**Kick-off: precision laboratory balance with draught shield**

Teaching, quality-control and pharmacy laboratories need a bench balance that reads to 1 mg and is not upset by moving air. We will make 4,000 a year. It is a mid-priced product, so cost matters, but not ahead of a steady reading.

**Weighing**
- Up to 620 g, vessel included, in 1 mg steps.
- 200 g reads the same within 2 mg anywhere on the pan.
- Users correct the span without handling a loose weight.
- Samples can also hang below the balance on a thin wire.

**Vessels and space**
- Vessels to 100 mm wide and 200 mm tall, loaded from left, right or above.
- Bench space is 250 mm wide and 350 mm deep, under a shelf at 400 mm. With doors open, depth may grow to 500 mm; width and height may not.
- Under 6 kg. Benches slope up to 5 mm per metre.

**Handling**
- A hand pressing on the pan with 50 N must do no harm.
- Doors open with under 4 N, stay where left, and take a 20 N shove at the end of travel.
- It gets carried about and laid on its side.
- Doors and chamber floor come out for cleaning without tools.

**Surroundings**
- 10 to 30 °C. Wiped with water or 70% ethanol. 20 ml spilt in the chamber must not reach the weighing unit.
- Dry powders bring static charge; pan and chamber floor must not hold it.

**Connections**
- Our 12 V, 6 W plug adapter, barrel 5.5 x 2.1 mm; USB-C; nine-pin serial.

**Making**
We are an instrument maker with a precision machine shop and a small assembly room. There is no money for hardened press tools for small sheet parts. One fitter must be able to trim the finished weighing unit with hand tools.

# The design

## What 1 mg asks for

Full load is 0.62 × 9.81 = 6.08 N and one step is 9.8 µN, so the cell must resolve 620,000 steps. The other cases are a load at the pan's rim, a 50 N press, and carriage in any position.

## Holding the load still

1. **Force compensation, not strain gauges.** A gauge bridge at 2 mV/V on 5 V gives 10 mV at full load. One step would be 10 mV / 620,000 = 16 nV, too little to hold against drift. Instead a coil in a magnet balances the load, and its current is the measure.

2. **A lever between pan and coil.** The coil has 650 turns of 27.8 mm mean diameter. In an estimated 0.32 T it gives 18 N/A. Carrying 6.08 N directly would take 0.34 A, or 17 W in 150 ohm; the adapter gives 6 W. Arms of 6.08 and 49.9 mm reduce the force 8.2 to 1. The coil then needs 41 mA, plus about 4 mA for the empty pan, and makes 0.3 W.

3. **One block instead of an assembled linkage.** Separate levers and flexure strips need clamped joints, and each can creep. I mill receiver, guides, coupling, lever and fixed part from one piece of 7075-T6, 18 mm thick. The coupling and pivot flexures are 0.08 mm thick, the guides' 0.15 mm.

4. **Guides for off-centre loads.** Full load at the rim makes 6.08 × 60 = 365 N mm. The guides lie 51 mm apart, so each carries 7.2 N. The weakest flexure is 12 mm wide where a fork splits it: 7.2 / (12 × 0.15) = 4 MPa with the load at the front or rear. With the load at the side, the force acts across a guide 77 mm long: at most 7.2 × 77 = 554 N mm, or 71 MPa at that flexure. Set screws bend the upper guide's two end columns to trim the corner load. The key reaches them through the cell cover.

5. **Null sensor in the middle plane.** A slit in a vane on the lever passes an LED's light to a dual photodiode. A pin in a slot of the same vane stops it after 0.15 mm each way.

## Letting the pan give way

6. **A preloaded spring under the stem.** The 0.8 mm wire spring has a rate of about 1.14 N/mm and is fitted 10.5 mm short, so it holds 12 N. After 4 mm more, at 16.5 N, the pan support lands on the floor plate. Ribs on the housing lie 0.3 mm below that plate and back it. Pressed at the centre, the cell carries little more than that 16.5 N.

## Correcting the span

7. **A 215 g weight inside.** A full 620 g in stainless steel, kept 42 mm long, would be 48 mm across. Its axis lies only 17.5 mm under the cell cover, so it would not fit. The 28 mm weight does.

8. **Parked under clamp.** A gear motor turns a cam and lowers the weight 2 mm into notches on the receiver's carrier. Raised, it is pressed into the lifter by two spring fingers, an estimated 6 N each against its weight of 2.1 N. The carrier's tail forms the hook for weighing below, over a 16 mm hole in the base.

## Doors between a wall and a shelf

9. **All three doors slide rearward.** A hinged side door 185 mm long would swing far past the 250 mm width. A hinged lid would reach 329 + 185 = 514 mm, through the shelf. Sliding, the side doors travel 123 mm and the top door 149 mm, and the depth grows to 446 mm.

10. **3 mm glass.** The five panes weigh 1.5 kg. At 5 mm they would add 1.0 kg and leave only 0.2 kg under the mass limit.

11. **Handles clamped by hand.** A knob inside the glass clamps each handle. Unscrewed, it frees the handle, and the door slides out at the rear. The knob is also the end stop, against a post or the rear bar.

12. **Posts at the rear only.** Two aluminium posts and the front pane carry the roof, so nothing stands in the front corners.

## Spills, static and a face to wipe

13. **A collar round the stem.** It stands 9 mm above the deck and touches nothing that weighs. The lowest opening in the deck has a lip 4.5 mm high. 20 ml over the frame's 132 × 128 mm opening is 1.2 mm deep.

14. **Earth paths.** A bronze leaf joins the floor plate to the cell cover and so to the base. The pan reaches the base through bare faces on its support, then stem, spring and cell. The base's own link to earth is not drawn. It must be added, as a terminal with a lead to the building's earth.

15. **One foil over the front.** It covers mask and touch screen without a seam.

## How the pieces are made at 4,000 a year

- **Base and pan support:** die-cast A380. The base's cell seat is milled; the support's contact faces stay unpainted.
- **Housing, shield frame, rails, bar, handles, knobs:** injection-moulded PBT-GF30, cored to walls of mostly 1.5 to 3 mm, with draft. Each rail needs a slide for the top door's slot.
- **Cell block:** milled from stress-relieved plate. Flexures are cut while it is solid; the slots free them last.
- **Stem, bush, magnet iron, former, weight, cam:** turned, with the fits in one chucking where possible.
- **Floor plate, cover, carrier, lifter, vane, leaf springs:** laser-cut, and bent where needed, so no hardened press tools.
- **Pan:** spun from 0.8 mm stainless steel over a turned former, which takes longer than drawing but needs no punch and die. **Posts:** extruded. **Panes:** cut, ground, drilled or notched; the top door, still plain glass in the model, is to be toughened after that. **Fascia and foil:** die-cut film.
- **Bought:** display, touch key, level, gear motor, magnet, coil, LED, photodiode, lined bushes, screws.

## Order of assembly

1. Fit feet and lifter to the base.
2. Build the cell: sensor, magnet, coil, vane, carrier, spring, stem. The magnet's cover slides on after the coil has been seen to hang free.
3. Mount cell, cell board, weight, keeper, cover and main board; trim the corner load.
4. Fit display, level, fascia, foil and key to the housing; close it with four screws from below.
5. Fix shield frame and posts with four thumb screws; lay in floor plate, support and pan.
6. Add panes, side doors and the roof with its door; screw it to the posts and cap the screws.

## Check against the brief

The model does not yet hold the changes asked for in point 14 and below; all of them must be made before its release.

- **620 g:** met by calculation: the coil needs 0.045 × 150 = 6.8 V of the adapter's 12 V, and the worst flexure's 71 MPa compares with an endurance of about 160 MPa for 7075-T6. **1 mg steps, also in moving air; 2 mg across the pan:** to be tested.
- **Span without a loose weight; hook below:** met.
- **Vessels 100 × 200 mm:** met from the sides. The opening is 120 mm long and leaves 224 mm above the pan; the widest vessel goes in forward of the pan's middle and is then moved back. The top opening is 140 × 146 mm, but a shelf at 400 mm leaves only 65 mm above the rails: missed there for tall vessels from above. A 200 mm vessel would need 334 + 200 = 534 mm. Question to the buyer: may tall vessels go in from the sides only, under a shelf?
- **Space:** met, 219 × 317 × 345 mm closed and 446 mm deep with doors open. Only 33 mm is left behind it for the rear foot's arm and for plugs, so straight ones may pass the limit; angled ones are safer, and must be specified if arm and straight plugs don't fit together.
- **Mass:** met as drawn, 4.8 kg; ballast, the rear foot's arm and the door latches must together stay under 1.2 kg.
- **Sloping bench:** met. The worst case asks 1.3 mm of a front foot, or 1.5 mm with the rear foot as far back as the bench space allows; it can shorten by 2.5 mm and lengthen by more.
- **50 N on the pan:** met by calculation at the centre, with 16.5 / (18 × 0.08) = 11 MPa in the coupling flexure; at the rim, to be tested. Nothing stops a push from the side. That is the cell's weak spot: a stop must be added close round the pan support's hub, its gap worked out from what the guides can bear.
- **Doors under 4 N, staying where left:** to be tested. A side door weighs 3.4 N and should run at about 1 N, rising to about 2 N fully open. Fully open, the top door's centre hangs 55 mm past its ledges, and I estimate 2.5 N. Only 13 mm of its edge is then still under the rails' roof, so it must not be leaned on. Someone will: it needs toughened glass and an earlier stop, which keeps more of it in the rails and still lets a 100 mm vessel in, and the load it then bears has to be tested.
- **20 N shove:** low stress in posts and bar, at most 10 × 243 / 403 = 6 MPa in a post's side walls and 20 × 160 / 4 / 77 = 10 MPa in the bar's top skin, where both materials bear over 100 MPa; glass at the knob holes to be tested. On the top door's handle it makes 20 × 0.34 = 6.8 N m about the rear foot. The weight, if centred at mid-depth, resists with 47 × 0.137 = 6.4 N m, so the balance may tip or slide unless held. Shoved shut, the door tips it about the front feet, where the weight resists with only 47 × 0.107 = 5.0 N m. The rear foot must go further back, on an arm behind the housing, and the base needs ballast; both are to be sized for a shove at either end, with the side doors open and shut, and cost plug room and mass.
- **Carrying, on its side:** weight clamped with about 12 N against 2.1 N; to be tested. Pan, support and floor plate lie loose and must come out first, as a label must say, and the doors have no latch. Each door needs one, worked by hand.
- **Cleaning without tools:** met for doors and floor. The whole shield also lifts off, but changing a front or rear pane needs tools.
- **Spill, static, wiping, 10 to 30 °C:** to be tested. The coil's 0.3 W warms the magnet; a thermistor inside the magnet lets the processor correct for it.
- **Adapter:** met, about 2 W of 6 W by estimate. **Sockets:** the housing has an opening for each of the three; the sockets themselves are not drawn and must be added to the main board.
- **Trimming by one fitter:** met, two screws and a key.
- **Cost:** not costed; the price per balance at 4,000 a year has to be worked out before release.

design.py (build123d, millimetres) builds the pieces and their assembly, and ends with product, the parts list, where each made piece names the folder of its shop programs. Its other words: bodies: what moves as one, the first standing still; joins: how the copies of a body hold; joints: a tree, each at 0 in the pose drawn; after: joints that move first; holds_by: the pair that keeps a setting, or hand, or load; loose: taken away before the rest moves; flexible: thin and springy; stops: copies that meet at the end of a range; followers: pushed along until they touch; springs: their two ends; cables: drawn only; order: each copy with the way it comes from, and how far; show: about six seconds of the product at work; comes_out: pulls right out; bends: pressed aside as the other moves; limbs: a latch, tab or flap that bends as part of its piece; carries: the load of its use; yearly: how many are made in a year; spec: the ratings, loads, sizes and flows of such a product. Part 1 of 3:

FILE: design.py
"""Precision balance, 620 g x 1 mg: force-compensation cell, built-in weight, three-door draft shield."""
from functools import cache
from math import asin, atan2, cos, degrees, hypot, radians, sin, sqrt, tan

from build123d import *

# The pan's axis is z. The large pieces have their origin on that axis, at bench level.
SIDES = (1, -1)
GLASS = 3
CUT, KEEP = Mode.SUBTRACT, Mode.INTERSECT
UP = (Align.CENTER, Align.CENTER, Align.MIN)
DOWN = (Align.CENTER, Align.CENTER, Align.MAX)
ROOT = 0.8  # radius in the floors of moulded grooves and pockets, and at the roots of ribs
TAP_DRILL = {3: 2.5, 4: 3.3, 6: 5}

# Housing
WALL, DECK, FRONT, REAR = 3, 77, -198, 119
FLANK = [(109.5, 15), (108.2, 45), (105.2, 76)]  # x, z of the crowned side
FRONT_R, FRONT_Z, REAR_R, REAR_Z, LEAN = 440, 26, 665, 17, (9, 11)  # bowed ends, leaning in
ARCH = [(-205, 24), (-183, 30.5), (-150, 40), (-115, 47.5), (-80, 50), (-40, 47.5), (13, 38.5), (60, 28.5), (125, 15.5)]  # y, z of the lower edge
SHOULDER_X, SHOULDER = 93.5, [(-125, 2), (125, 22)]  # y, and its fall over 20 mm
SLOPE, SLOPE_AT = 18, (0, -182, 48.5)
PANEL = Plane(SLOPE_AT, x_dir=(1, 0, 0), z_dir=(0, -sin(radians(SLOPE)), cos(radians(SLOPE))))
FASCIA_T, FASCIA_LOW, FASCIA_HIGH = 1, (107, 1.5, -13), (105, 67, 78)  # half width, corner, crown
FOIL_T = 0.25  # of the fascia's thickness: a foil runs unbroken over mask and screen
SCREEN, SCREEN_AT, SCREEN_RIM, RIM_T = (130, 54), 31.5, 4, 1.5
SCREEN_SOCKET = (-52, 18)
LEVEL_D, LEVEL_H, LEVEL_AT = 14, 8, (86.5, -136, 52)
KEY, KEY_AT = (11, 15, 2), (-77.5, 8)  # touch pad of the standby key, behind the fascia
COLLAR_D, COLLAR_BORE, COLLAR_TOP = 21, 16, 86  # spill collar
BACKING = (49, 51)  # radii of the ribs under the floor plate
EARTH_AT, EARTH_HOLE, EARTH_SCREW = (-30, -8), 8, (-30, -40)  # the floor plate's earth spring
PILLARS, PILLAR_TOP = [(s * 81, y) for s in SIDES for y in (-90, 46)], 58
PORTS = {"power": (-46, 13, 37), "usb": (-22, 15, 31), "serial": (28, 34, 40)}  # x, width, top for DC jack 5.5, USB-C and D-sub 9

# Base
FLOOR, BASE_WALL, BASE_LAP, RIM_PLAY = 4, 3, 2.5, 0.6
BASE_FLANK = [(99.5, FLOOR), (102, 25), (104, 55)]
STEP_Y, STEP_RUN, STEP_Z = -104, 10, 10  # raised over the levelling feet
CHIN_Y, CHIN, BASE_REAR, BASE_REAR_LEAN = -171, 48, 111, 12
FEET, FOOT_BOSS_TOP, REAR_FOOT_Y = [(s * 86, -146) for s in SIDES], 23, 98
WHEEL_D, WHEEL_Z, WHEEL_RIBS, STUD_Z = 33, (2, 7.5), 36, 5.5
SEAT, BASE_TAP, PAD_STOCK = 15, 6.5, 0.5  # seats of cover, cell board and lifter frame
SHOULDER_H, HEEL_PLAY, HOOK_HOLE, HOOK_Y = 4, 0.04, 16, 17.5  # the cell's heel lies between milled shoulders
BOARD_X, BOARD_Y, BOARD_Z, BOARD_T = 70, (66, 110.5), 23, 1.6
BOARD_HALF = [(BOARD_X, BOARD_Y[0]), (BOARD_X, BOARD_Y[1] - 1.5), (55, BOARD_Y[1])]  # its corners follow the bowed rear wall
BOARD_OUTLINE = BOARD_HALF + [(-x, y) for x, y in BOARD_HALF[::-1]]
BOARD_HOLES = [(s * 65, y) for s in SIDES for y in (71, 104.5)] + [(-4, 104.5)]
PLUGS = {"display": (-48, 71), "key": (-65, 80), "cell": (40, 71), "motor": (59, 92)}  # JST PH headers
SERIAL_LEGS = [(PORTS["serial"][0] + s * 12.5, BOARD_Y[1] - 9.12) for s in SIDES]  # D-sub 9

# Draft shield
SHIELD_X, SHIELD_Y, DOOR_X, PLAY = 92.5, (-89, 100), 87, 0.2
TRACK_Z, PLATE_Z, PLATE_T, FRAME_TOP, RIB = 79.5, 82.7, 0.8, 89, 2
GROOVE_Z = TRACK_Z - 0.6  # the glass stands on runners, clear of the grooves' round corners
DIP_Y, LUG_X, LUG_Y = (-54, 56), 83.5, (-72, -58)
FRAME_HOLES, INSERT = [(s * 50, y) for s in SIDES for y in (-71, 75)], 4  # thumb screws in M3 inserts
DOOR_Y, DOOR_L, DOOR_TOP = -86.3, 185, 331.5
FRONT_PANE_Y, REAR_PANE_Y, REAR_PANE_X = DOOR_Y + PLAY, 87, 76
TRACK_X, FRONT_SLOT, REAR_SLOT = [(at - PLAY, at + GLASS + PLAY) for at in (DOOR_X, FRONT_PANE_Y, REAR_PANE_Y)]
PANE_KEY, PANE_NOTCH = 77, 6.2  # frame and rails key into the front pane's edges
POST_Y = (59, 86.5)
POST = [(86.4, POST_Y[0]), (86.4, POST_Y[1]), (72.4, POST_Y[1]), (72.4, 83), (78.6, POST_Y[0])]
POST_Z, POST_WALL, POST_PORT = (85.5, 324), 1.6, (80.7, 81)
RAIL_X, RAIL_Z, LID_X, LID_Z = 70, (318, 334.4), 75.2, 329
CEILING, BAR_TOP = RAIL_Z[1] - RIB, LID_Z - 0.4
LID_SLOT_X, ROOF_END, STRIP_X = LID_X + 0.6, 76, 85.2  # behind the roof's end only the strip over the side door runs on
NIB, NIB_H = ((STRIP_X, 92), (89, 99)), 3  # small tab on the strip's end
BAR_SCREW, TAB_T, SOCKET_FLOOR = (80, 96), 2.5, 2.5
CAP_D, CAP_T = 7.4, 1  # a flush cap hides the screw in the post's top
CAP_Z = POST_Z[1] + SOCKET_FLOOR + 4
HANDLE = [(58, 13.5, 0.8), (56, 9, 6), (53.5, 5.5, 13)]  # length, width, height
HANDLE_WALL, HANDLE_SPIGOT = 1.5, (54.6, 9.6, 1.8)  # it is hollow, and closed by a welded back
HANDLE_Y, HANDLE_Z, PEG_PITCH, GLASS_HOLE = -69, 148, 22, 6
KNOB_D, KNOB_L, KNOB_FLOOR, KNOB_STUD = 10, 7, 5, 1.5  # it is moulded over a screw and comes off by hand
SIDE_TRAVEL = POST_Y[0] - KNOB_D / 2 - HANDLE_Y
TOP_TRAVEL = REAR_SLOT[0] - RIB + 0.1 - KNOB_D / 2 - HANDLE_Y

# Pan
PAN_D, PAN_H, PAN_T, PAN_R, PAN_TOP = 120, 5.5, 0.8, 1.6, 94
CONE_Z, CONE_L, CONE_TIP, OVERLOAD = 83, 7, 3.5, 4
SUPPORT_R, SUPPORT_PARTING = PAN_D / 2 - PAN_T - 0.3, 7
SUPPORT_WEB, HOOD_R, HOOD_Z = PLATE_Z + PLATE_T + OVERLOAD - CONE_Z, 13, 7.5  # its hood clears the collar

# Weighing cell: one block whose slots leave receiver, two guides, coupling, lever and fixed part
CELL_T, CELL_Z, CELL_END, RECEIVER = 18, (10, 66), -102, 9
FLEXURE, GUIDE_FLEXURE, NOTCH_R, SLOT, GUIDE_T = 0.08, 0.15, 3, 4, 5  # 5 N/mm at the pan
ARM = 2 * NOTCH_R + FLEXURE  # short arm of the lever
COUPLING_Y = -RECEIVER - SLOT / 2 - ARM / 2
PIVOT_Y, PIVOT_Z, COUPLING_Z, COIL_Y = COUPLING_Y - ARM, 48, 31, -70  # lever 8.2 to 1
GUIDE_Y, GUIDE_Z = (-12, -89), (CELL_Z[0] + GUIDE_T / 2, CELL_Z[1] - GUIDE_T / 2)
SLOT_Z = (CELL_Z[0] + GUIDE_T + SLOT / 2, CELL_Z[1] - GUIDE_T - SLOT / 2)
LEVER_Z = (PIVOT_Z + SLOT / 2, SLOT_Z[1] - SLOT / 2)
COLUMN_Y, TONGUE_T, FORK_W, FORK_Z = -99, 5, 6, 36.5  # the upper guide ends on two columns; a screw in a tongue bends each, to trim the corner load
SLIT_Y, SLIT_Z, TRIM_HOLES = COLUMN_Y - SLOT / 2, (35, 57), [(s * 6, 40.5) for s in SIDES]
TONGUE_Y = COLUMN_Y - SLOT - TONGUE_T
SLOTS = [[(COUPLING_Y + ARM / 2, COUPLING_Z), (COUPLING_Y + ARM / 2, SLOT_Z[1]), (GUIDE_Y[1], SLOT_Z[1]), (GUIDE_Y[1], PIVOT_Z), (PIVOT_Y - ARM / 2, PIVOT_Z)],
         [(COUPLING_Y - ARM / 2, PIVOT_Z), (COUPLING_Y - ARM / 2, SLOT_Z[0])], [(GUIDE_Y[0], SLOT_Z[0]), (GUIDE_Y[1], SLOT_Z[0])],
         [(TONGUE_Y - SLOT, SLIT_Z[0]), (SLIT_Y, SLIT_Z[0]), (SLIT_Y, SLIT_Z[1])]]
NOTCHES = [(y, z + s * (NOTCH_R + GUIDE_FLEXURE / 2)) for y in GUIDE_Y for z in GUIDE_Z for s in SIDES]
NOTCHES += [(COUPLING_Y + s * ARM / 2, z) for z in (COUPLING_Z, PIVOT_Z) for s in SIDES] + [(PIVOT_Y - ARM / 2, PIVOT_Z)]
WINDOW_W, WINDOW_R, POT_Z = 44, 2, 26
HEEL_END, HEEL_Z, HEEL_HOLES = -145, (20, SLIT_Z[0] - SLOT / 2), [(0, -118), (0, -139)]
CELL_OUTLINE = [(RECEIVER, CELL_Z[0]), (RECEIVER, CELL_Z[1]), (CELL_END, CELL_Z[1]), (TONGUE_Y, CELL_Z[1] - 3.5), (TONGUE_Y, HEEL_Z[1]), (HEEL_END, HEEL_Z[1]),
                (HEEL_END, HEEL_Z[0]), (CELL_END, HEEL_Z[0]), (CELL_END, CELL_Z[0])]
HEEL_R, ACCESS_D, LEVER_MID = 3, 6, sum(LEVER_Z) / 2
FIXTURE_HOLES, LOCK_HOLE = [(-7.5, 23.5), (-35, 33), (-128.5, 26.5)], (-45, LEVER_MID)  # they hold receiver and lever while the cell is cut and built
BEAM_Y, BEAM_D, SLIT, VANE_T, VANE_SCREW, REBATE_Y = -95.5, 3.1, (3.2, 0.6), 0.5, -81.5, -76  # the null sensor, in the block's middle plane
STOP_Z, STOP_D, STOP_PLAY = 47, 2, 0.15  # a pin through a slot of the vane ends the lever's swing
LEVER_SWING = round(degrees(STOP_PLAY / (PIVOT_Y - BEAM_Y)), 2)
TERMINALS = {"lever": (PIVOT_Y - 2, LEVER_MID), "frame": (PIVOT_Y - 4, 41)}  # y, z; two ribbons cross the pivot between them
TAG, TAG_SCREW, TAG_BORE, TAG_SEAT = (11, 4, 0.8), -5.5, 2.4, (4.4, 2)  # their strips are bolted on, M2 with a sunk head
TAG_HOLES = [(y + TAG_SCREW, z) for y, z in TERMINALS.values()]
BORE_D, BORE_Z, TAIL_D, TAIL_Z, SHANK_D = 9, 31, 5, 12.5, 6
LINER, TAIL_LINER_Z = 1, 13  # wall of the stem's two PTFE-lined bushes
BUSH_THREAD, BUSH_L, BUSH_D, BUSH_HEAD, BUSH_PINS = 10, 11.5, 15, 7, (5.75, 1.5, 3)
STEM_COLLAR, FIT = (8.4, 2), 0.03
SPRING_D, SPRING_WIRE, SPRING_COILS, SPRING_FREE = 7.6, 0.8, 10, 32  # 12 N preload
SPRING_L = CELL_Z[1] - BUSH_L - STEM_COLLAR[1] - BORE_Z

# Magnet system: 0.32 T at the coil, 18 N/A, 4 mA empty and 45 mA at 620 g
POT_D, POT_BORE, POT_H, POT_FLOOR, POT_SCREW_R = 40, 30, 19.5, 5, 12.5
MAGNET_D, MAGNET_H, POLE_D, POLE_H = 24, 6, 24, 5
CORE_D, CORE_BORE, CORE_LEAD, CORE_Z = 5, 2.5, 0.4, (SLOT_Z[0] + SLOT / 2, 40.5)  # a tube centres pot and pole on the block, and holds the thermistor inside the magnet
LID_T, LID_SLOT = 1.5, 12
LID_SCREWS = [((POT_D + POT_BORE) / 4 * cos(radians(a)), (POT_D + POT_BORE) / 4 * sin(radians(a))) for a in (35, -35, 180)]
FORMER_BORE, FORMER_D, FORMER_Z, FORMER_CUP, FORMER_TOP, NECK_D = 24.8, 26.4, 36.5, 6.5, 1, 10
PILOT_D, PILOT_L, PILOT_HEAD, PILOT_SEAT, PILOT_DEPTH = 4, 8, 7.5, LEVER_Z[1] - 0.5, 2.5  # a shoulder screw centres the former on the lever
TOMMY_D, TOMMY_Z = 1.6, 10.5  # hole for the pin that holds the former while it is tightened
COIL_D, COIL_H = 29.2, 6
CELL_BOARD = (23, 41), (-100, -40)  # on the base, beside the magnet
CELL_BOARD_HOLES, CELL_PLUG = [(32, -96), (32, -44)], (37.5, COIL_Y)
WIRE_PADS = {"LED": (26, -88.5), "upper diode": (26, -81), "lower diode": (26, -73.5), "thermistor": (26, -62), "coil": (26, -52)}
PAD_PITCH = 3.6

# Built-in weight, 215 g, and its lifter
SHEET = 1.5
WEIGHT_D, WEIGHT_L, WEIGHT_Y, WEIGHT_Z, TRUNNION_D, WEIGHT_DROP = 28, 42, 32, 51.5, 7, 2
TIP_D, TIP_X = 4, 39.5
CARRIER_X, CARRIER_Z, CARRIER_HOLES, HOOK_Z = 25, (39, 50), [(s * 5.5, 28) for s in SIDES], (10, 19)
STAND_X, STAND_Y, STAND_TOP, STAND_HOLES, STAND_PADS = 37.5, (20, 60), 55, [(s * 26, 48) for s in SIDES], [(s * 26, 26) for s in SIDES]
LIFTER_X, LIFTER_Y, LIFTER_Z, LIFTER_TOP, HINGE, PIN_D = 35.6, (24, 40, 59), 34, 53, (54, 49), 4
CLIP_D, CLIP_W, CLIP_X, PIN_END = 3.2, 0.65, STAND_X + 0.3, 1.5
PIN_X = CLIP_X + CLIP_W + PIN_END
CAM_D, CAM_L, CAM_THROW, CAM_X, CAM_BORE, CAM_SCREW = 12, 63, 2.25, 33, 7.5, 2.75  # the encoder counts from where the weight lands on the cell
SHAFT_Z = LIFTER_Z - CAM_D / 2 - CAM_THROW
STANDOFF, KEEPER_T, KEEPER_R, KEEPER_X, KEEPER_BEND, KEEPER_FREE = 40, 0.4, 2, (26, 31), 43.5, 5  # 6 N a finger on the raised weight
KEEPER_Z = SEAT + SHEET + STANDOFF
COVER_X, COVER_Y, COVER_TOP, COVER_T, COVER_NOSE = 44, (-112, 63), 70, 1, (11, 30)  # run and angle of the nose's slope
COVER_HOLES, COVER_EAR = [(s * 52, -35) for s in SIDES], (58, 24)  # reach, width
GROMMET, CABLE_Z = 12, 32
EARTH_T, EARTH_W, EARTH_RISE, EARTH_FREE = 0.3, 5, 3, 3.5  # 0.3 N on the floor plate

# N20 gear motor with encoder
N20_W = 12  # width
N20_H = 10  # thickness over the flats
N20_GEARS = 9  # gearbox length
N20_CAN = 15  # motor length behind the gearbox
N20_BACK = 32  # length behind the front, terminals or encoder included
N20_SHAFT = 3  # shaft diameter
N20_FLAT = 2.5  # shaft over its flat
N20_SHAFT_L = 10  # shaft length from the front
N20_BOSS = 4  # boss round the shaft, diameter
N20_BOSS_H = 0.8  # boss height
N20_APART = 9  # the two M1.6 threads, centre to centre
N20_ENCODER = 12  # width of the encoder's board, 0 without


# ---------------------------------------------------------------- features used throughout
def block(xs, ys, z0, z1, draft=0.5, r=0, mode=Mode.ADD):
    """A rectangle at z0, drawn to z1; it narrows by the draft, or widens if that is negative."""
    with BuildSketch(Plane.XY.offset(z0), mode=Mode.PRIVATE) as foot:
        with Locations((sum(xs) / 2, sum(ys) / 2)):
            size = abs(xs[1] - xs[0]), abs(ys[1] - ys[0])
            RectangleRounded(*size, r) if r else Rectangle(*size)
    return drawn(foot.sketch.face(), z1 - z0, draft, mode)


def drawn(face, height, draft, mode=Mode.ADD, way=(0, 0, 1)):
    """A flat face drawn out with draft."""
    way = Vector(way) * height
    solid = Solid.extrude(face, way)
    if draft:
        solid = solid.draft([f for f in solid.faces() if abs(f.normal_at().dot(way)) < 1e-6], Plane(face.center(), z_dir=way), draft)
    return solid if mode == Mode.PRIVATE else add(solid, mode=mode)


def hollow(tool, floor, root=ROOT):
    """Cuts a core whose end is rounded."""
    add(tool.fillet(root, tool.edges().filter_by_position(Axis.Z, floor - 0.01, floor + 0.01)), mode=CUT)


def pocket(xs, ys, floor, mouth, r=1):
    """A moulded pocket or groove; r rounds its upright corners."""
    hollow(block(xs, ys, floor, mouth, -0.5, r, Mode.PRIVATE), floor)


def boss(places, d, z0, z1, draft=1.0, mode=Mode.ADD):
    """Round bosses or cored holes, d across at z0, widening toward z1."""
    radii = d / 2, d / 2 + abs(z1 - z0) * tan(radians(draft))
    with Locations(*[(x, y, min(z0, z1)) for x, y in places]):
        if draft:
            Cone(*(radii if z1 > z0 else radii[::-1]), abs(z1 - z0), align=UP, mode=mode)
        else:
            Cylinder(d / 2, abs(z1 - z0), align=UP, mode=mode)


def rounded(points):
    """A polygon; a point's third number rounds that corner."""
    with BuildSketch(mode=Mode.PRIVATE) as outline:
        Polygon(*[point[:2] for point in points], align=None)
        for x, y, radius in (point for point in points if len(point) > 2):
            fillet(outline.vertices().sort_by_distance((x, y, 0))[0], radius)
    return outline.sketch


def turned(profile):
    """A solid of revolution from (radius, z) points."""
    with BuildPart(mode=Mode.PRIVATE) as piece:
        with BuildSketch(Plane.XZ):
            add(rounded(profile))
        revolve(axis=Axis.Z)
    return piece.part


def drilled(d, depth):
    """A blind hole along -z with the drill's point."""
    return turned([(0, 0), (d / 2, 0), (d / 2, -depth), (0, -depth - 0.3 * d)])


def tapped(d, depth):
    """A blind thread along -z, drilled 2 deeper."""
    r = TAP_DRILL[d] / 2
    return turned([(0, 0), (d / 2, 0), (d / 2, -depth), (r, -depth), (r, -depth - 2), (0, -depth - 2 - 0.6 * r)])


def folded(points, t, r=None):
    """Section of a sheet bent at the inner radius r, or at one thickness: points run along its middle."""
    with BuildSketch(mode=Mode.PRIVATE) as section:
        with BuildLine():
            FilletPolyline(*points, radius=(r or t) + t / 2)
        trace(line_width=t)
    return section.sketch


def vee(d, z):
    """A square notch in which a journal of diameter d lies at height z."""
    apex = z - d / sqrt(2)
    return Plane.YZ * rounded([(WEIGHT_Y, apex), (WEIGHT_Y + 8, apex + 8), (WEIGHT_Y - 8, apex + 8)])


def bowed(y, z, radius, lean):
    """All that lies behind a bowed end face, which passes through y at height z."""
    out = 1 if y > 0 else -1
    slope = tan(radians(lean))
    return Pos(0, y - out * radius) * Solid.make_cone(radius + z * slope, radius + (z - 90) * slope, 90)


def flanked(flank, inset):
    """All that lies between two crowned sides."""
    right = [(x - inset, z) for x, z in flank]
    with BuildPart(mode=Mode.PRIVATE) as piece:
        with BuildSketch(Plane.XZ):
            with BuildLine():
                side = ThreePointArc(*right)
                Polyline(side @ 1, (right[2][0] - 1, 85), (1 - right[2][0], 85), (-right[2][0], right[2][1]))
                Line(side @ 0, (-right[0][0], right[0][1]))
                mirror(side, Plane.YZ)
            make_face()
        extrude(amount=220, both=True)
    return piece.part


def below_arch(lift=0.0, half=150):
    """All that lies under the housing's lower edge."""
    points = [(y, z + lift) for y, z in ARCH]
    with BuildPart(mode=Mode.PRIVATE) as piece:
        with BuildSketch(Plane.YZ):
            with BuildLine():
                Spline(*points)
                Polyline(points[-1], (170, points[-1][1]), (170, -50), (-250, -50), (-250, points[0][1]), points[0])
            make_face()
        extrude(amount=half, both=True)
    return piece.part


# ---------------------------------------------------------------- housing and base
@cache
def housing_body(inset):
    rise = tan(radians(SLOPE))
    top, nose = DECK - inset, SLOPE_AT[2] - 1.2 * inset
    with BuildPart(mode=Mode.PRIVATE) as body:
        with BuildSketch(Plane.YZ) as side:
            Polygon((-215, 16), (130, 16), (130, top), (SLOPE_AT[1] + (top - nose) / rise, top), (-215, nose + (-215 - SLOPE_AT[1]) * rise), align=None)
            fillet(side.vertices().group_by(Axis.Y)[-1].sort_by(Axis.X)[0], 30)
        extrude(amount=120, both=True)
        add(flanked(FLANK, inset), mode=KEEP)
        add(bowed(FRONT + inset, FRONT_Z, FRONT_R - inset, LEAN[0]), mode=KEEP)
        add(bowed(REAR - inset, REAR_Z, REAR_R - inset, LEAN[1]), mode=KEEP)
        for s in SIDES:
            x = SHOULDER_X - inset / 3
            add(Solid.make_loft([Wire.make_polygon([(s * (x - 2), y, top + fall / 10), (s * (x + 20), y, top - fall), (s * (x + 20), y, top + 5)]) for y, fall in SHOULDER], True), mode=CUT)
        if not inset:
            fillet([e for e in body.edges() if abs(e.center().X) > 100 and e.center().Z > 60 and e.length > 150], 5)  # crease of the shoulder
            fillet([e for e in body.edges() if abs(e.center().X) > 100 and e.center().Y < -170 and abs((e % 0.5).Z) > 0.8], 3)
    return body.part


def fascia_outline(grow=0.0):
    (low_x, low, low_crown), (high_x, high, high_crown) = FASCIA_LOW, FASCIA_HIGH
    with BuildSketch(mode=Mode.PRIVATE) as outline:
        with BuildLine():
            a = ThreePointArc((-low_x, low), (0, low_crown), (low_x, low))
            b = ThreePointArc((high_x, high), (0, high_crown), (-high_x, high))
            Line(a @ 1, b @ 0)
            Line(b @ 1, a @ 0)
        make_face()
        offset(amount=grow, kind=Kind.INTERSECTION) if grow else fillet(outline.vertices(), 1)
    return outline.sketch


def panel_patch(width, length, depth, at=SCREEN_AT):
    return (PANEL * Pos(0, at, -depth)) * Face.make_rect(width, length)


def housing_room(inset):
    """The inside, with round corners; the wall is thicker round the display."""
    room = housing_body(inset) - Solid.extrude(panel_patch(SCREEN[0] + 16, SCREEN[1] + 36, 5, SCREEN_AT - 10), (0, 0, 5))
    return room.fillet(WALL / 2, [e for e in room.edges() if (c := e.center()).Z > REAR_Z and (abs(c.X) > 80 or not FRONT + 8 < c.Y < 90)])


@cache
def make_housing():
    width, length = SCREEN
    with BuildPart() as housing:
        add(housing_body(0))
        for x, w, top in PORTS.values():  # drip hoods
            block((x - w / 2 - 2, x + w / 2 + 2), (REAR - 12, REAR - 1.5), top + 2, 16, -3)
        add(housing_room(WALL), mode=CUT)
        add(below_arch(), mode=CUT)
        add(Pos(LEVEL_AT) * Pos(0, 0, -2.4) * Solid.make_cone(LEVEL_D / 2 + 2.3, LEVEL_D / 2 + 2.6, 18) & housing_body(0))  # cup of the level
        extrude(PANEL * Pos(0, -4.7, -FASCIA_T) * fascia_outline(5).face(), 4, dir=(0, 0, 1), mode=CUT)  # seat of the fascia
        extrude(panel_patch(width + 2 * SCREEN_RIM + 1, length + 2 * SCREEN_RIM + 1.6, FASCIA_T + RIM_T), 3, dir=(0, 0, 1), mode=CUT)  # pocket of the display
        extrude(panel_patch(width + 1, length + 2.4, 2), 4, dir=(0, 0, -1), mode=CUT)
        extrude(PANEL * Pos(*KEY_AT) * Face.make_rect(KEY[0] + 0.6, KEY[1] + 2.4), 8, dir=(0, 0, -1), mode=CUT)
        boss([LEVEL_AT[:2]], LEVEL_D + 0.2, LEVEL_AT[2], DECK, 0.5, CUT)
        boss([(0, 0)], 2 * BACKING[1], PLATE_Z - 0.3, DECK)  # it backs the floor plate under an overload
        boss([(0, 0)], 2 * BACKING[0], DECK, PLATE_Z, 1, CUT)
        for xs, ys in (((-60, 60), (-6, 6)), ((-6, 6), (-60, 60))):  # gaps, so that it holds no spill
            block(xs, ys, DECK, PLATE_Z, -1, mode=CUT)
        boss([EARTH_AT], EARTH_HOLE + 4, PLATE_Z - 1.2, DECK)
        boss([EARTH_AT], EARTH_HOLE, PLATE_Z - 1.2, DECK - WALL, 1, CUT)
        boss([(0, 0)], COLLAR_D, COLLAR_TOP, DECK)
        boss([(0, 0)], COLLAR_BORE, COLLAR_TOP, DECK - WALL, 1, CUT)
        boss(PILLARS, 7.4, PILLAR_TOP, DECK - 1, 0.5)
        boss(FRAME_HOLES, 2 * INSERT, DECK - 7.5, DECK - 1)
        for z in (DECK, DECK - WALL):  # roots of ribs and bosses
            deck = housing.faces().filter_by(Plane.XY).filter_by_position(Axis.Z, z - 0.01, z + 0.01).sort_by(SortBy.AREA)[-1]
            fillet([e for wire in deck.inner_wires() for e in wire.edges() if e.is_interior], ROOT)
        boss(PILLARS, 2.7, DECK - WALL, PILLAR_TOP, 0.5, CUT)
        boss(FRAME_HOLES, INSERT, DECK - 5.5, DECK, 0, CUT)
        for x, w, top in PORTS.values():
            block((x - w / 2, x + w / 2), (REAR - 12, REAR + 2), top, 14, -3, mode=CUT)
    return housing.part


def fascia_face():
    with BuildSketch(mode=Mode.PRIVATE) as face:
        add(fascia_outline())
        with Locations((LEVEL_AT[0], (LEVEL_AT[1] - SLOPE_AT[1]) / cos(radians(SLOPE)))):
            Circle(LEVEL_D / 2, mode=CUT)
    return face.sketch


def make_fascia():
    with BuildPart() as fascia:
        with BuildSketch():
            add(fascia_face())
            with Locations((0, SCREEN_AT)):
                RectangleRounded(*SCREEN, 1, mode=CUT)
        extrude(amount=FASCIA_T - FOIL_T)
    return fascia.part


def make_front_foil():
    with BuildPart() as foil:
        extrude(fascia_face(), FOIL_T)
    return foil.part


@cache
def base_body(inset):
    with BuildPart(mode=Mode.PRIVATE) as body:
        with BuildSketch(Plane.YZ):
            y, low, high = STEP_Y + inset / 3, FLOOR + inset, STEP_Z + inset
            Polygon((130, low), (130, 54), (-210, 54), (-210, high), (y - STEP_RUN, high), (y, low), align=None)
        extrude(amount=120, both=True)
        add(flanked(BASE_FLANK, inset), mode=KEEP)
        add(bowed(FRONT + 4.7 + inset, FRONT_Z, FRONT_R - 4.7 - inset, -2), mode=KEEP)
        add(bowed(CHIN_Y + inset / cos(radians(CHIN)), STEP_Z, 400, -CHIN), mode=KEEP)
        add(bowed(BASE_REAR - inset, FLOOR, REAR_R, -BASE_REAR_LEAN), mode=KEEP)
        fillet([e for e in body.edges() if abs(e.center().X) > 90 and abs((e % 0.5).Z) > 0.6], 5 - inset)
    return body.part


@cache
def base_casting():
    inside = FLOOR + BASE_WALL - 1
    with BuildPart() as base:
        add(base_body(0) & below_arch(BASE_LAP))
        add((housing_room(WALL + RIM_PLAY) & below_arch(BASE_LAP)) - below_arch())  # rim that pilots the housing and shuts out draughts
        add(base_body(BASE_WALL), mode=CUT)
        outer, inner = (block((-COVER_X - w, COVER_X + w), (COVER_Y[0] - w, COVER_Y[1] + w), SEAT - 0.5, inside, draft, 2, Mode.PRIVATE) for w, draft in ((0.5, -2), (-2, 2)))
        add((outer - inner) & base_body(1))  # curb under the cell cover
        boss(COVER_HOLES + STAND_HOLES + CELL_BOARD_HOLES, 7, SEAT, inside, 2)
        boss(STAND_PADS, 4, SEAT, inside, 2)
        boss(BOARD_HOLES, 6.4, BOARD_Z, inside, 2)
        boss(HEEL_HOLES, 8.5, HEEL_Z[0] + PAD_STOCK, STEP_Z + 1, 2)
        for _, y in HEEL_HOLES:  # saddles of the cell's heel
            block((-CELL_T / 2 - 4, CELL_T / 2 + 4), (y - 1.8, y + 1.8), HEEL_Z[0] + SHOULDER_H, STEP_Z + 1, -2)
            block((1 - CELL_T / 2, CELL_T / 2 - 1), (y - 3, y + 3), HEEL_Z[0] + PAD_STOCK, HEEL_Z[0] + SHOULDER_H, -3, mode=CUT)
        block((-1.3, 1.3), (CHIN_Y + 2, HEEL_HOLES[0][1]), HEEL_Z[0] - 2, STEP_Z + 1, -2)  # rib under the cell's heel
        boss(FEET, 11, FOOT_BOSS_TOP, STEP_Z + 1, 2)
        boss(FEET, 3.6, STEP_Z, FOOT_BOSS_TOP, 2, CUT)
        boss(PILLARS, 13, PILLAR_TOP, inside, 2)
        boss(PILLARS, 8, PILLAR_TOP - 3, FLOOR, 2, CUT)
        boss(PILLARS, 4, PILLAR_TOP, PILLAR_TOP - 3, 3, CUT)
    return base.part


@cache
def make_base():
    with BuildPart() as base:
        add(base_casting())
        half = (CELL_T + HEEL_PLAY) / 2
        block((-half, half), (HEEL_END - 2, COVER_Y[0]), HEEL_Z[0], HEEL_Z[1], 0, mode=CUT)  # milled seat of the cell
        boss(HEEL_HOLES, 4, 0, HEEL_Z[0], 0, CUT)
        boss(FEET, 6, 0, FOOT_BOSS_TOP, 0, CUT)
        boss([(0, HOOK_Y)], HOOK_HOLE, FLOOR, FLOOR + BASE_WALL, 0, CUT)
        with Locations(*[(x, y, SEAT) for x, y in COVER_HOLES + STAND_HOLES + CELL_BOARD_HOLES], *[(x, y, BOARD_Z) for x, y in BOARD_HOLES]):
            add(tapped(3, BASE_TAP), mode=CUT)
    return base.part


def make_foot_wheel():
    low, high = WHEEL_Z
    r = WHEEL_D / 2
    with BuildPart() as wheel:
        add(turned([(3, high), (r - 0.8, high), (r - 0.1, high - 0.8), (r, low), (r - 2.4, low), (r - 2.6, high - 2.5), (8.2, high - 2.5), (8, 0.6), (6, 0), (0, 0), (0, STUD_Z), (3, STUD_Z)]))
        with PolarLocations(r + 0.2, WHEEL_RIBS, 180 / WHEEL_RIBS):
            with Locations((0, 0, low)):
                Cone(0.8, 0.95, high - low, align=UP, mode=CUT)
        add(Pos(0, 0, STUD_Z) * Rot(180, 0, 0) * make_bolt(6, 20), mode=CUT)
    return wheel.part


# ---------------------------------------------------------------- draft shield
def post_outline(grow=0.0):
    with BuildSketch(mode=Mode.PRIVATE) as outline:
        Polygon(*POST, align=None)
        if grow:
            offset(amount=grow, kind=Kind.INTERSECTION)
        fillet(outline.vertices(), max(1.2 + grow, 0.6))
    return outline.sketch.face()


def post_section():
    """Hollow, with a screw port in its rear corner."""
    with BuildSketch(mode=Mode.PRIVATE) as section:
        add(post_outline())
        with BuildSketch(mode=CUT) as hollow:
            Polygon(*POST, align=None)
            offset(amount=-POST_WALL, kind=Kind.INTERSECTION)
            with Locations((POST_PORT[0], POST_PORT[1] - 3.6)):
                Rectangle(30, 20, align=(Align.CENTER, Align.MIN), mode=CUT)
            fillet(hollow.vertices(), 0.8)
        with Locations(POST_PORT):
            Circle(TAP_DRILL[4] / 2, mode=CUT)
    return section.sketch.face()


def make_post():
    half = (POST_Z[1] - POST_Z[0]) / 2
    with BuildPart() as post:
        extrude(post_section(), half, both=True)
        for s in SIDES:
            boss([POST_PORT], 4, s * half, s * (half - 12), 0, CUT)
    return post.part


def post_socket(mouth, floor):
    """It opens into the door's track."""
    drawn(Pos(0, 0, mouth) * post_outline(0.25), floor - mouth, 0.5, CUT)
    block((TRACK_X[0] - 0.6, DOOR_X), (POST_Y[0] + 0.4, POST_Y[1] - 0.4), floor, mouth, -0.5, mode=CUT)


def pane_key(tip, root):
    """It crosses the front pane's groove."""
    half = PANE_NOTCH / 2 - PLAY
    block((PANE_KEY - half, PANE_KEY + half), (FRONT_SLOT[0] - 0.5, FRONT_SLOT[1] + 0.5), root, tip)


def runner(xs, ys):
    """A low ridge along the middle of a groove."""
    block(*[(a + 1.15, b - 1.15) for a, b in (xs, ys)], GROOVE_Z, TRACK_Z, 10)


@cache
def make_shield_frame():
    """The right half, mirrored."""
    rear, (inner, outer), seat, wall = SHIELD_Y[1], TRACK_X, TRACK_X[0] - RIB, REAR_SLOT[0] - RIB
    nose, back = POST_Y[0] - 2.4, rear - 2.4
    well = [(-5, FRONT_SLOT[1] + RIB), (seat, FRONT_SLOT[1] + RIB, 1), (seat, nose, 1), (POST[4][0] - 1.9, nose, 3.6), (POST[3][0] - 3, wall, 1), (-5, wall)]  # round the post's pedestal
    bay = [(-5, REAR_SLOT[1] + RIB), (REAR_PANE_X + 2.5, REAR_SLOT[1] + RIB, 1), (REAR_PANE_X + 2.5, POST_Y[1] + 2.3, 1), (seat, POST_Y[1] + 2.3, 1), (seat, back, 1), (-5, back)]
    groove = [(-5, DOOR_Y), (outer, DOOR_Y), (outer, rear + 3), (inner, rear + 3), (inner, FRONT_SLOT[1], 0.5), (-5, FRONT_SLOT[1])]  # the door leaves at the rear
    with BuildPart() as frame:
        block((-SHIELD_X, SHIELD_X), SHIELD_Y, DECK, FRAME_TOP, 1, 2.5)
        for outline, floor in ((well, TRACK_Z), (bay, TRACK_Z), (groove, GROOVE_Z)):
            hollow(drawn((Pos(0, 0, floor) * rounded(outline)).face(), FRAME_TOP - floor, -0.5, Mode.PRIVATE), floor)
        pocket((-5, REAR_PANE_X + 0.5), REAR_SLOT, GROOVE_Z, FRAME_TOP, 0)
        runner(TRACK_X, (DOOR_Y + 1, rear))
        runner((-4, inner), FRONT_SLOT)
        runner((-4, REAR_PANE_X), REAR_SLOT)
        floors = frame.faces().filter_by(Plane.XY).filter_by_position(Axis.Z, GROOVE_Z - 0.01, GROOVE_Z + 0.01)
        fillet([e for floor in floors for wire in floor.inner_wires() for e in wire.edges()], ROOT / 2)
        block((-66, 66), (-62, 66), DECK, TRACK_Z, -1, 8, CUT)
        block((outer - 1, SHIELD_X + 1), DIP_Y, PLATE_Z + PLATE_T, FRAME_TOP, -3, mode=CUT)
        block((-5, inner + 1), (FRONT_SLOT[1] - 1, nose - 0.3), PLATE_Z, FRAME_TOP, -0.5, mode=CUT)  # seats of the floor plate
        block((LUG_X, inner - 0.1), LUG_Y, TRACK_Z, FRAME_TOP - 1.5, 1, 1)
        pane_key(TRACK_Z + GLASS, GROOVE_Z)
        post_socket(FRAME_TOP, POST_Z[0])
        block((POST[2][0] + 0.4, REAR_PANE_X + 0.3), (POST_Y[1] - 0.5, REAR_PANE_Y), POST_Z[0], FRAME_TOP, -0.5, mode=CUT)
        under = POST_Z[0] - SOCKET_FLOOR
        hollow(drawn(Pos(0, 0, under) * post_outline(-POST_WALL), DECK - under, -0.5, Mode.PRIVATE), under, 0.5)
        boss([POST_PORT], 7.6, under, DECK, 0.5, CUT)
        boss([POST_PORT], 4.5, DECK, POST_Z[0], 0, CUT)
        boss(FRAME_HOLES, 3.4, DECK, TRACK_Z, 0, CUT)
        split(bisect_by=Plane.YZ)
        mirror(about=Plane.YZ)
    return frame.part


def lid_slot(reach=RAIL_X - 1):
    """Room of the top door's edge in the right rail."""
    end = Face.make_rect(200, CEILING - LID_Z, Plane((LID_SLOT_X, DOOR_Y + 100, (CEILING + LID_Z) / 2), x_dir=(0, 1, 0), z_dir=(1, 0, 0)))
    room = drawn(end, LID_SLOT_X - reach, -0.5, Mode.PRIVATE, (-1, 0, 0))
    return room.fillet(LID_SLOT_X - LID_X, room.edges().filter_by(Axis.Y).group_by(Axis.X)[-1])


@cache
def make_right_rail():
    rear, (low, high), web, wall, ledge = SHIELD_Y[1], RAIL_Z, LID_SLOT_X + RIB, TRACK_X[0] - RIB, LID_Z - RIB
    step, skirt = CAP_Z + CAP_T, RAIL_X + 2.2
    with BuildPart() as rail:
        block((RAIL_X, SHIELD_X), SHIELD_Y, low, high, 1, 2)
        fillet(rail.edges().group_by(Axis.Z)[-1], 0.8)
        block(*NIB, high - 1, high + NIB_H, 3, 2)
        fillet(rail.edges().group_by(Axis.Z)[-1], 1.7)
        hollow(block((RAIL_X - 3, STRIP_X - 0.2), (ROOF_END, rear + 3), step, high + 1, -1, 1.5, Mode.PRIVATE), step, 0.5)
        pocket(TRACK_X, (DOOR_Y, rear + 3), CEILING, low, 0)  # track of the side door
        block((RAIL_X - 1, DOOR_X), FRONT_SLOT, BAR_TOP, low, -0.5, mode=CUT)  # it rests on the front pane
        block((RAIL_X - 1, LID_X - 0.3), (FRONT_SLOT[0] + 0.1, FRONT_SLOT[1] - 0.1), LID_Z + 1, BAR_TOP, -0.5, mode=CUT)
        pocket((PANE_KEY + PANE_NOTCH - 1, DOOR_X + 1.5), (FRONT_SLOT[0] + 0.1, FRONT_SLOT[1] - 0.1), CEILING, BAR_TOP, 0)
        pane_key(BAR_TOP - GLASS, LID_Z + 1)
        boss([(PANE_KEY + 0.8, sum(FRONT_SLOT) / 2)], 2, CEILING, BAR_TOP - GLASS, 0.5, CUT)
        add(lid_slot(), mode=CUT)
        for front, back in ((FRONT_SLOT[1] + RIB, -36), (-34, 11), (13, POST_Y[0] - 2.4)):  # coring
            pocket((web, wall), (front, back), CEILING, low)
            pocket((skirt, web + 3), (front + 0.3, back - 0.3), ledge, low)
        post_socket(low, POST_Z[1])
        pocket((web, wall), (POST_Y[0] + RIB, ROOF_END - RIB), CEILING, POST_Z[1])
        pocket((skirt, web - 2.4), (POST_Y[0] - 0.5, POST_PORT[1] + 2), ledge, low)
        block((web - 3.5, web + 0.5), (POST_Y[0] + 6, POST_PORT[1]), POST_Z[1], low, -0.5, mode=CUT)
        block((skirt + 0.1, REAR_PANE_X + 0.3), (POST_PORT[1], REAR_PANE_Y + 1), POST_Z[1], low, -0.5, mode=CUT)
        pocket((web + 0.4, wall - 0.2), (POST_Y[1] + 1.8, BAR_SCREW[1] - 2.8), step - RIB, low)
        pocket((DOOR_X + 0.3, DOOR_X + GLASS - 0.5), (NIB[1][0] + RIB, NIB[1][1] - RIB), high + 0.5, CEILING)
        boss([POST_PORT], CAP_D, POST_Z[1] + SOCKET_FLOOR, step, 0.5, CUT)
        boss([POST_PORT], 4.5, low, step, 0, CUT)
        pocket((RAIL_X - 3, REAR_PANE_X + 0.5), REAR_SLOT, BAR_TOP - RIB, low, 0)
        block((RAIL_X - 1, wall), (REAR_SLOT[1] - 0.5, rear + 1), low + TAB_T, low, -0.5, mode=CUT)  # seat of the rear bar
        pocket((skirt, web - 1), (REAR_SLOT[1] + RIB, rear - 2.4), ledge, low)
        boss([BAR_SCREW], 2.3, step - RIB, low, 0.5, CUT)
    return rail.part


def make_left_rail():
    return mirror(make_right_rail(), Plane.YZ)


def make_rear_bar():
    rear, low, end = SHIELD_Y[1], RAIL_Z[0], RAIL_X - PLAY
    with BuildPart() as bar:
        block((-end, end), (REAR_SLOT[0] - RIB, rear), low, BAR_TOP, 1)
        block((RIB + PLAY - TRACK_X[0], TRACK_X[0] - RIB - PLAY), (REAR_SLOT[1] + 0.1, rear), low, low + TAB_T, 1)  # tabs under the rails
        pocket((-end - 3, end + 3), REAR_SLOT, BAR_TOP - RIB, low, 0)
        pocket((RIB - end, end - RIB), (REAR_SLOT[1] + RIB, rear - 2.2), BAR_TOP - RIB, low)
        boss([(s * BAR_SCREW[0], BAR_SCREW[1]) for s in SIDES], 3.4, low, low + TAB_T, 0, CUT)
    return bar.part


PANES = {"front": ((-DOOR_X + 0.5, DOOR_X - 0.5), (TRACK_Z, BAR_TOP), []),
         "rear": ((-REAR_PANE_X, REAR_PANE_X), (TRACK_Z, BAR_TOP - RIB - 0.6), []),
         "side": ((DOOR_Y, DOOR_Y + DOOR_L), (TRACK_Z, DOOR_TOP), [(HANDLE_Y, HANDLE_Z), (HANDLE_Y, HANDLE_Z + PEG_PITCH)]),
         "top": ((-LID_X, LID_X), (DOOR_Y, DOOR_Y + DOOR_L), [(0, HANDLE_Y), (-PEG_PITCH, HANDLE_Y)])}  # extents and holes


def pane_outline(kind):
    """Its corners, each with its radius."""
    (left, right), (low, high), _ = PANES[kind]
    notch = [(-1, 0, 0.5), (-1, 1, GLASS), (1, 1, GLASS), (1, 0, 0.5)] * (kind == "front")
    edge = [(x + s * PANE_NOTCH / 2, up * PANE_NOTCH, r) for x in (-PANE_KEY, PANE_KEY) for s, up, r in notch]
    return [(left, low, 1), *[(x, low + up, r) for x, up, r in edge], (right, low, 1), (right, high, 1), *[(x, high - up, r) for x, up, r in edge[::-1]], (left, high, 1)]


def make_pane(kind):
    holes = PANES[kind][2]
    with BuildPart() as pane:
        with BuildSketch():
            add(rounded(pane_outline(kind)))
        extrude(amount=GLASS)
        if holes:
            boss(holes, GLASS_HOLE, 0, GLASS, 0, CUT)
    return pane.part


def handle_body(wall):
    with BuildPart(mode=Mode.PRIVATE) as body:
        for length, width, z in HANDLE:
            with BuildSketch(Plane.XY.offset(min(z, HANDLE[-1][2] - wall))):
                RectangleRounded(length - 2 * wall, width - 2 * wall, 1.5 - wall / 2)
        loft()
    return body.part


def make_handle():
    """A ridge with hollow flanks; the knob's screw draws its insert toward the glass."""
    (length, width, seat), foot, top = HANDLE_SPIGOT, HANDLE[0][2], HANDLE[-1][2]
    with BuildPart() as handle:
        add(handle_body(0))
        fillet(handle.edges().group_by(Axis.Z)[-1], 1)
        for s in SIDES:  # a room on each side of the insert
            add(handle_body(HANDLE_WALL) & block((s * INSERT, s * (length / 2 - 0.6)), (-width, width), seat, top, 1, mode=Mode.PRIVATE), mode=CUT)
        block((-length / 2, length / 2), (-width / 2, width / 2), seat, foot, 0, 1, CUT)
        boss([(0, 0)], INSERT, foot, seat + 5, 0, CUT)
        boss([(0, 0)], 2.6, top - 2, seat + 5, 0.5, CUT)
    return handle.part


def make_handle_back():
    """It lies flat on the glass; its peg keeps the handle from turning."""
    (length, width, foot), (spigot_l, spigot_w, seat), tip = HANDLE[0], HANDLE_SPIGOT, 0.3 - GLASS
    with BuildPart() as back:
        block((-length / 2, length / 2), (-width / 2, width / 2), 0, foot, 0, 1.5)
        block((-spigot_l / 2, spigot_l / 2), (-spigot_w / 2, spigot_w / 2), foot, seat, 0, 1)
        boss([(PEG_PITCH, 0)], GLASS_HOLE - 2 * PLAY, tip, 0)
        boss([(PEG_PITCH, 0)], 2.6, tip + HANDLE_WALL, seat, 1, CUT)
        boss([(0, 0)], 3.4, 0, seat, 0, CUT)
    return back.part


def make_knob():
    """Its spigot keeps the screw off the glass."""
    r, spigot = KNOB_D / 2, GLASS_HOLE / 2 - 0.15
    with BuildPart() as knob:
        add(turned([(0, 0.3 - GLASS), (spigot - 0.05, 0.3 - GLASS), (spigot, 0), (r, 0), (r - 0.1, KNOB_L, 1), (3.1, KNOB_L), (3, KNOB_FLOOR), (0, KNOB_FLOOR)]))
        add(Pos(0, 0, KNOB_STUD) * make_bolt(3, 10), mode=CUT)
    return knob.part

def make_floor_plate():
    half, front = DOOR_X - 0.7, FRONT_PANE_Y + GLASS + 0.5
    with BuildPart() as plate:
        with BuildSketch() as outline:
            corner = [(half, front), (half, LUG_Y[0] - 0.6), (LUG_X - 0.6, LUG_Y[0] - 0.6), (LUG_X - 0.6, LUG_Y[1] + 0.6), (half, LUG_Y[1] + 0.6),
                      (half, POST_Y[0] - 3), (POST[4][0] - 2.4, POST_Y[0] - 3), (POST[3][0] - 3.6, REAR_PANE_Y - 2.8)]
            Polygon(*corner, *[(-x, y) for x, y in corner[::-1]], align=None)
            fillet(outline.vertices(), 1.2)
            Circle(COLLAR_D / 2 + 0.7, mode=CUT)
        extrude(amount=PLATE_T)
    return plate.part


# ---------------------------------------------------------------- pan and stem
def pan_body(inset, height):
    with BuildPart(mode=Mode.PRIVATE) as body:
        with Locations((0, 0, -inset)):
            Cylinder(PAN_D / 2 - inset, height, align=DOWN)
        fillet(body.edges().group_by(Axis.Z)[-1], PAN_R + PAN_T - inset)
    return body.part


def make_pan():
    with BuildPart() as pan:
        add(pan_body(0, PAN_H))
        add(pan_body(PAN_T, PAN_H), mode=CUT)
    return pan.part


def make_pan_support():
    """Its cone and the top of its rim stay bare, to earth the pan."""
    web, top, r, crown = SUPPORT_WEB, PAN_TOP - PAN_T - CONE_Z, SUPPORT_R, HOOD_Z + 1.8
    mouth, taper = (SHANK_D - FIT) / 2, (SHANK_D - FIT - CONE_TIP) / 2 / CONE_L
    with BuildPart() as support:
        add(turned([(mouth, 0), (5.2, 0), (5.5, HOOD_Z, 1), (HOOD_R - 0.2, HOOD_Z, 1), (HOOD_R, web), (r - 3, web), (r, SUPPORT_PARTING - 1), (r, top - 1.4), (r - 1.5, top),
                    (r - 3, top), (r - 3.4, web + 2, 1), (HOOD_R + 2, web + 2, 1), (HOOD_R + 1.7, crown, 1), (mouth - crown * taper, crown)]))
        rib = block((HOOD_R + 1, r - 2), (-0.9, 0.9), web + 1, top - 2, 3, mode=Mode.PRIVATE)
        with PolarLocations(0, 6):
            add(rib)
    return support.part


def stem_profile():
    tail, shank, collar = (TAIL_D - FIT) / 2, (SHANK_D - FIT) / 2, STEM_COLLAR[0] / 2
    under, over, cone = BORE_Z + SPRING_L - TAIL_Z, CELL_Z[1] - BUSH_L - TAIL_Z, CONE_Z - TAIL_Z
    return [(0, 0), (tail - 0.4, 0), (tail, 0.4), (tail, under), (collar, under), (collar, over), (shank, over), (shank, cone), (CONE_TIP / 2, cone + CONE_L), (0, cone + CONE_L)]


def make_stem():
    return turned(stem_profile())


def make_stem_bush():
    bore, seat, thread, head = SHANK_D / 2 + 0.25, SHANK_D / 2 + LINER, BUSH_THREAD / 2, BUSH_D / 2
    pin_r, pin_d, pin_depth = BUSH_PINS
    with BuildPart() as bush:
        add(turned([(bore, -BUSH_L), (thread - 0.6, -BUSH_L), (thread, 0.6 - BUSH_L), (thread, -1.5), (thread - 0.7, -1.5), (thread - 0.7, 0), (head, 0), (head, BUSH_HEAD),
                    (seat, BUSH_HEAD), (seat, BUSH_HEAD - SHANK_D), (bore, BUSH_HEAD - SHANK_D)]))
        with Locations(*[(s * pin_r, 0, BUSH_HEAD) for s in SIDES]):
            add(drilled(pin_d, pin_depth), mode=CUT)  # for a pin spanner
    return bush.part


def make_spring():
    return turned([(SPRING_D / 2 - SPRING_WIRE, 0), (SPRING_D / 2, 0), (SPRING_D / 2, SPRING_L), (SPRING_D / 2 - SPRING_WIRE, SPRING_L)])


# ---------------------------------------------------------------- weighing cell
@cache
def make_cell_block():
    half, under = CELL_T / 2, [(0, COIL_Y + s * POT_SCREW_R) for s in SIDES]
    with BuildPart() as cell:
        with BuildSketch(Plane.YZ):
            add(rounded([(*point, HEEL_R) if point == (CELL_END, HEEL_Z[0]) else point for point in CELL_OUTLINE]))
            for path in SLOTS:
                for a, b in zip(path, path[1:]):
                    SlotCenterPoint((Vector(a) + Vector(b)) / 2, b, SLOT, mode=CUT)
            with Locations(*NOTCHES):
                Circle(NOTCH_R, mode=CUT)
            with Locations((COIL_Y, POT_Z)):
                RectangleRounded(WINDOW_W, LEVER_Z[0] - POT_Z, WINDOW_R, align=(Align.CENTER, Align.MIN), mode=CUT)
            with Locations(*FIXTURE_HOLES, LOCK_HOLE, (VANE_SCREW, LEVER_MID)):
                Circle(1.7, mode=CUT)
            with Locations((BEAM_Y, LEVER_MID)):
                Circle(BEAM_D / 2, mode=CUT)
            with Locations((BEAM_Y, STOP_Z)):
                Circle(STOP_D / 2 + 0.025, mode=CUT)
        extrude(amount=half, both=True)
        with BuildSketch(Plane.XY.offset(FORK_Z)):
            SlotCenterPoint((0, TONGUE_Y), (0, GUIDE_Y[1]), FORK_W)
        extrude(amount=CELL_Z[1], mode=CUT)
        block((-VANE_T / 2, half), (GUIDE_Y[1], REBATE_Y), PIVOT_Z, SLOT_Z[1], 0, mode=CUT)  # seat of the vane
        boss([(0, 0)], BORE_D, BORE_Z, CELL_Z[1], 0, CUT)
        boss([(0, 0)], BUSH_THREAD, CELL_Z[1] - BUSH_L - 2, CELL_Z[1], 0, CUT)
        boss([(0, 0)], TAIL_D + 0.5, CELL_Z[0], BORE_Z, 0, CUT)
        boss([(0, 0)], TAIL_D + 2 * LINER, CELL_Z[0], TAIL_LINER_Z + TAIL_D + 0.5, 0, CUT)
        boss([(0, COIL_Y)], PILOT_HEAD, PILOT_SEAT, CELL_Z[1], 0, CUT)
        boss([(0, COIL_Y)], PILOT_D, PIVOT_Z, SLOT_Z[1], 0, CUT)
        boss([(0, COIL_Y)], CORE_D, SLOT_Z[0], POT_Z + 1, 0, CUT)
        boss(under + [(0, COIL_Y)], ACCESS_D, CELL_Z[0], SLOT_Z[0], 0, CUT)
        boss(under, 3.4, SLOT_Z[0], POT_Z + 1, 0, CUT)
        boss(HEEL_HOLES, 4.5, *HEEL_Z, 0, CUT)
        with Locations(*[Location((x, RECEIVER, z), (-90, 0, 0)) for x, z in CARRIER_HOLES]):
            add(tapped(3, 6), mode=CUT)
        with Locations(*[Location((-half, y, z), (0, -90, 0)) for y, z in TAG_HOLES]):
            CounterBoreHole(TAG_BORE / 2, TAG_SEAT[0] / 2, TAG_SEAT[1], CELL_T)
        with Locations(*[Location((x, TONGUE_Y, z), (90, 0, 0)) for x, z in TRIM_HOLES]):
            Cylinder(1.5, TONGUE_T + 1, align=DOWN, mode=CUT)
    return cell.part


def make_magnet_pot():
    r, bore = POT_D / 2, POT_BORE / 2
    with BuildPart() as pot:
        add(turned([(CORE_D / 2, 0), (r - 0.5, 0), (r, 0.5), (r, POT_H), (bore, POT_H), (bore, POT_FLOOR), (CORE_D / 2, POT_FLOOR)]))
        boss([(0, s * POT_SCREW_R) for s in SIDES], 3, 0, POT_FLOOR, 0, CUT)
        with Locations(*[(x, y, POT_H) for x, y in LID_SCREWS]):
            add(tapped(3, 7.5), mode=CUT)
    return pot.part


def make_pole_disc():
    r = POLE_D / 2
    return turned([(CORE_D / 2, 0), (r, 0), (r, POLE_H - 0.3), (r - 0.3, POLE_H), (CORE_D / 2, POLE_H)])


def make_core_tube():
    bore, r, length = CORE_BORE / 2, CORE_D / 2 - 0.01, CORE_Z[1] - CORE_Z[0]
    return turned([(bore, 0), (r, 0), (r, length - CORE_LEAD), (r - CORE_LEAD, length), (bore, length)])


def make_magnet_cover():
    """It slides on last, when the coil has been seen to hang free."""
    with BuildPart() as cover:
        with BuildSketch():
            Circle(POT_D / 2 + 1)
            SlotCenterPoint((POT_D / 2, 0), (0, 0), LID_SLOT, mode=CUT)
            with Locations(*LID_SCREWS):
                Circle(1.7, mode=CUT)
        extrude(amount=LID_T)
    return cover.part
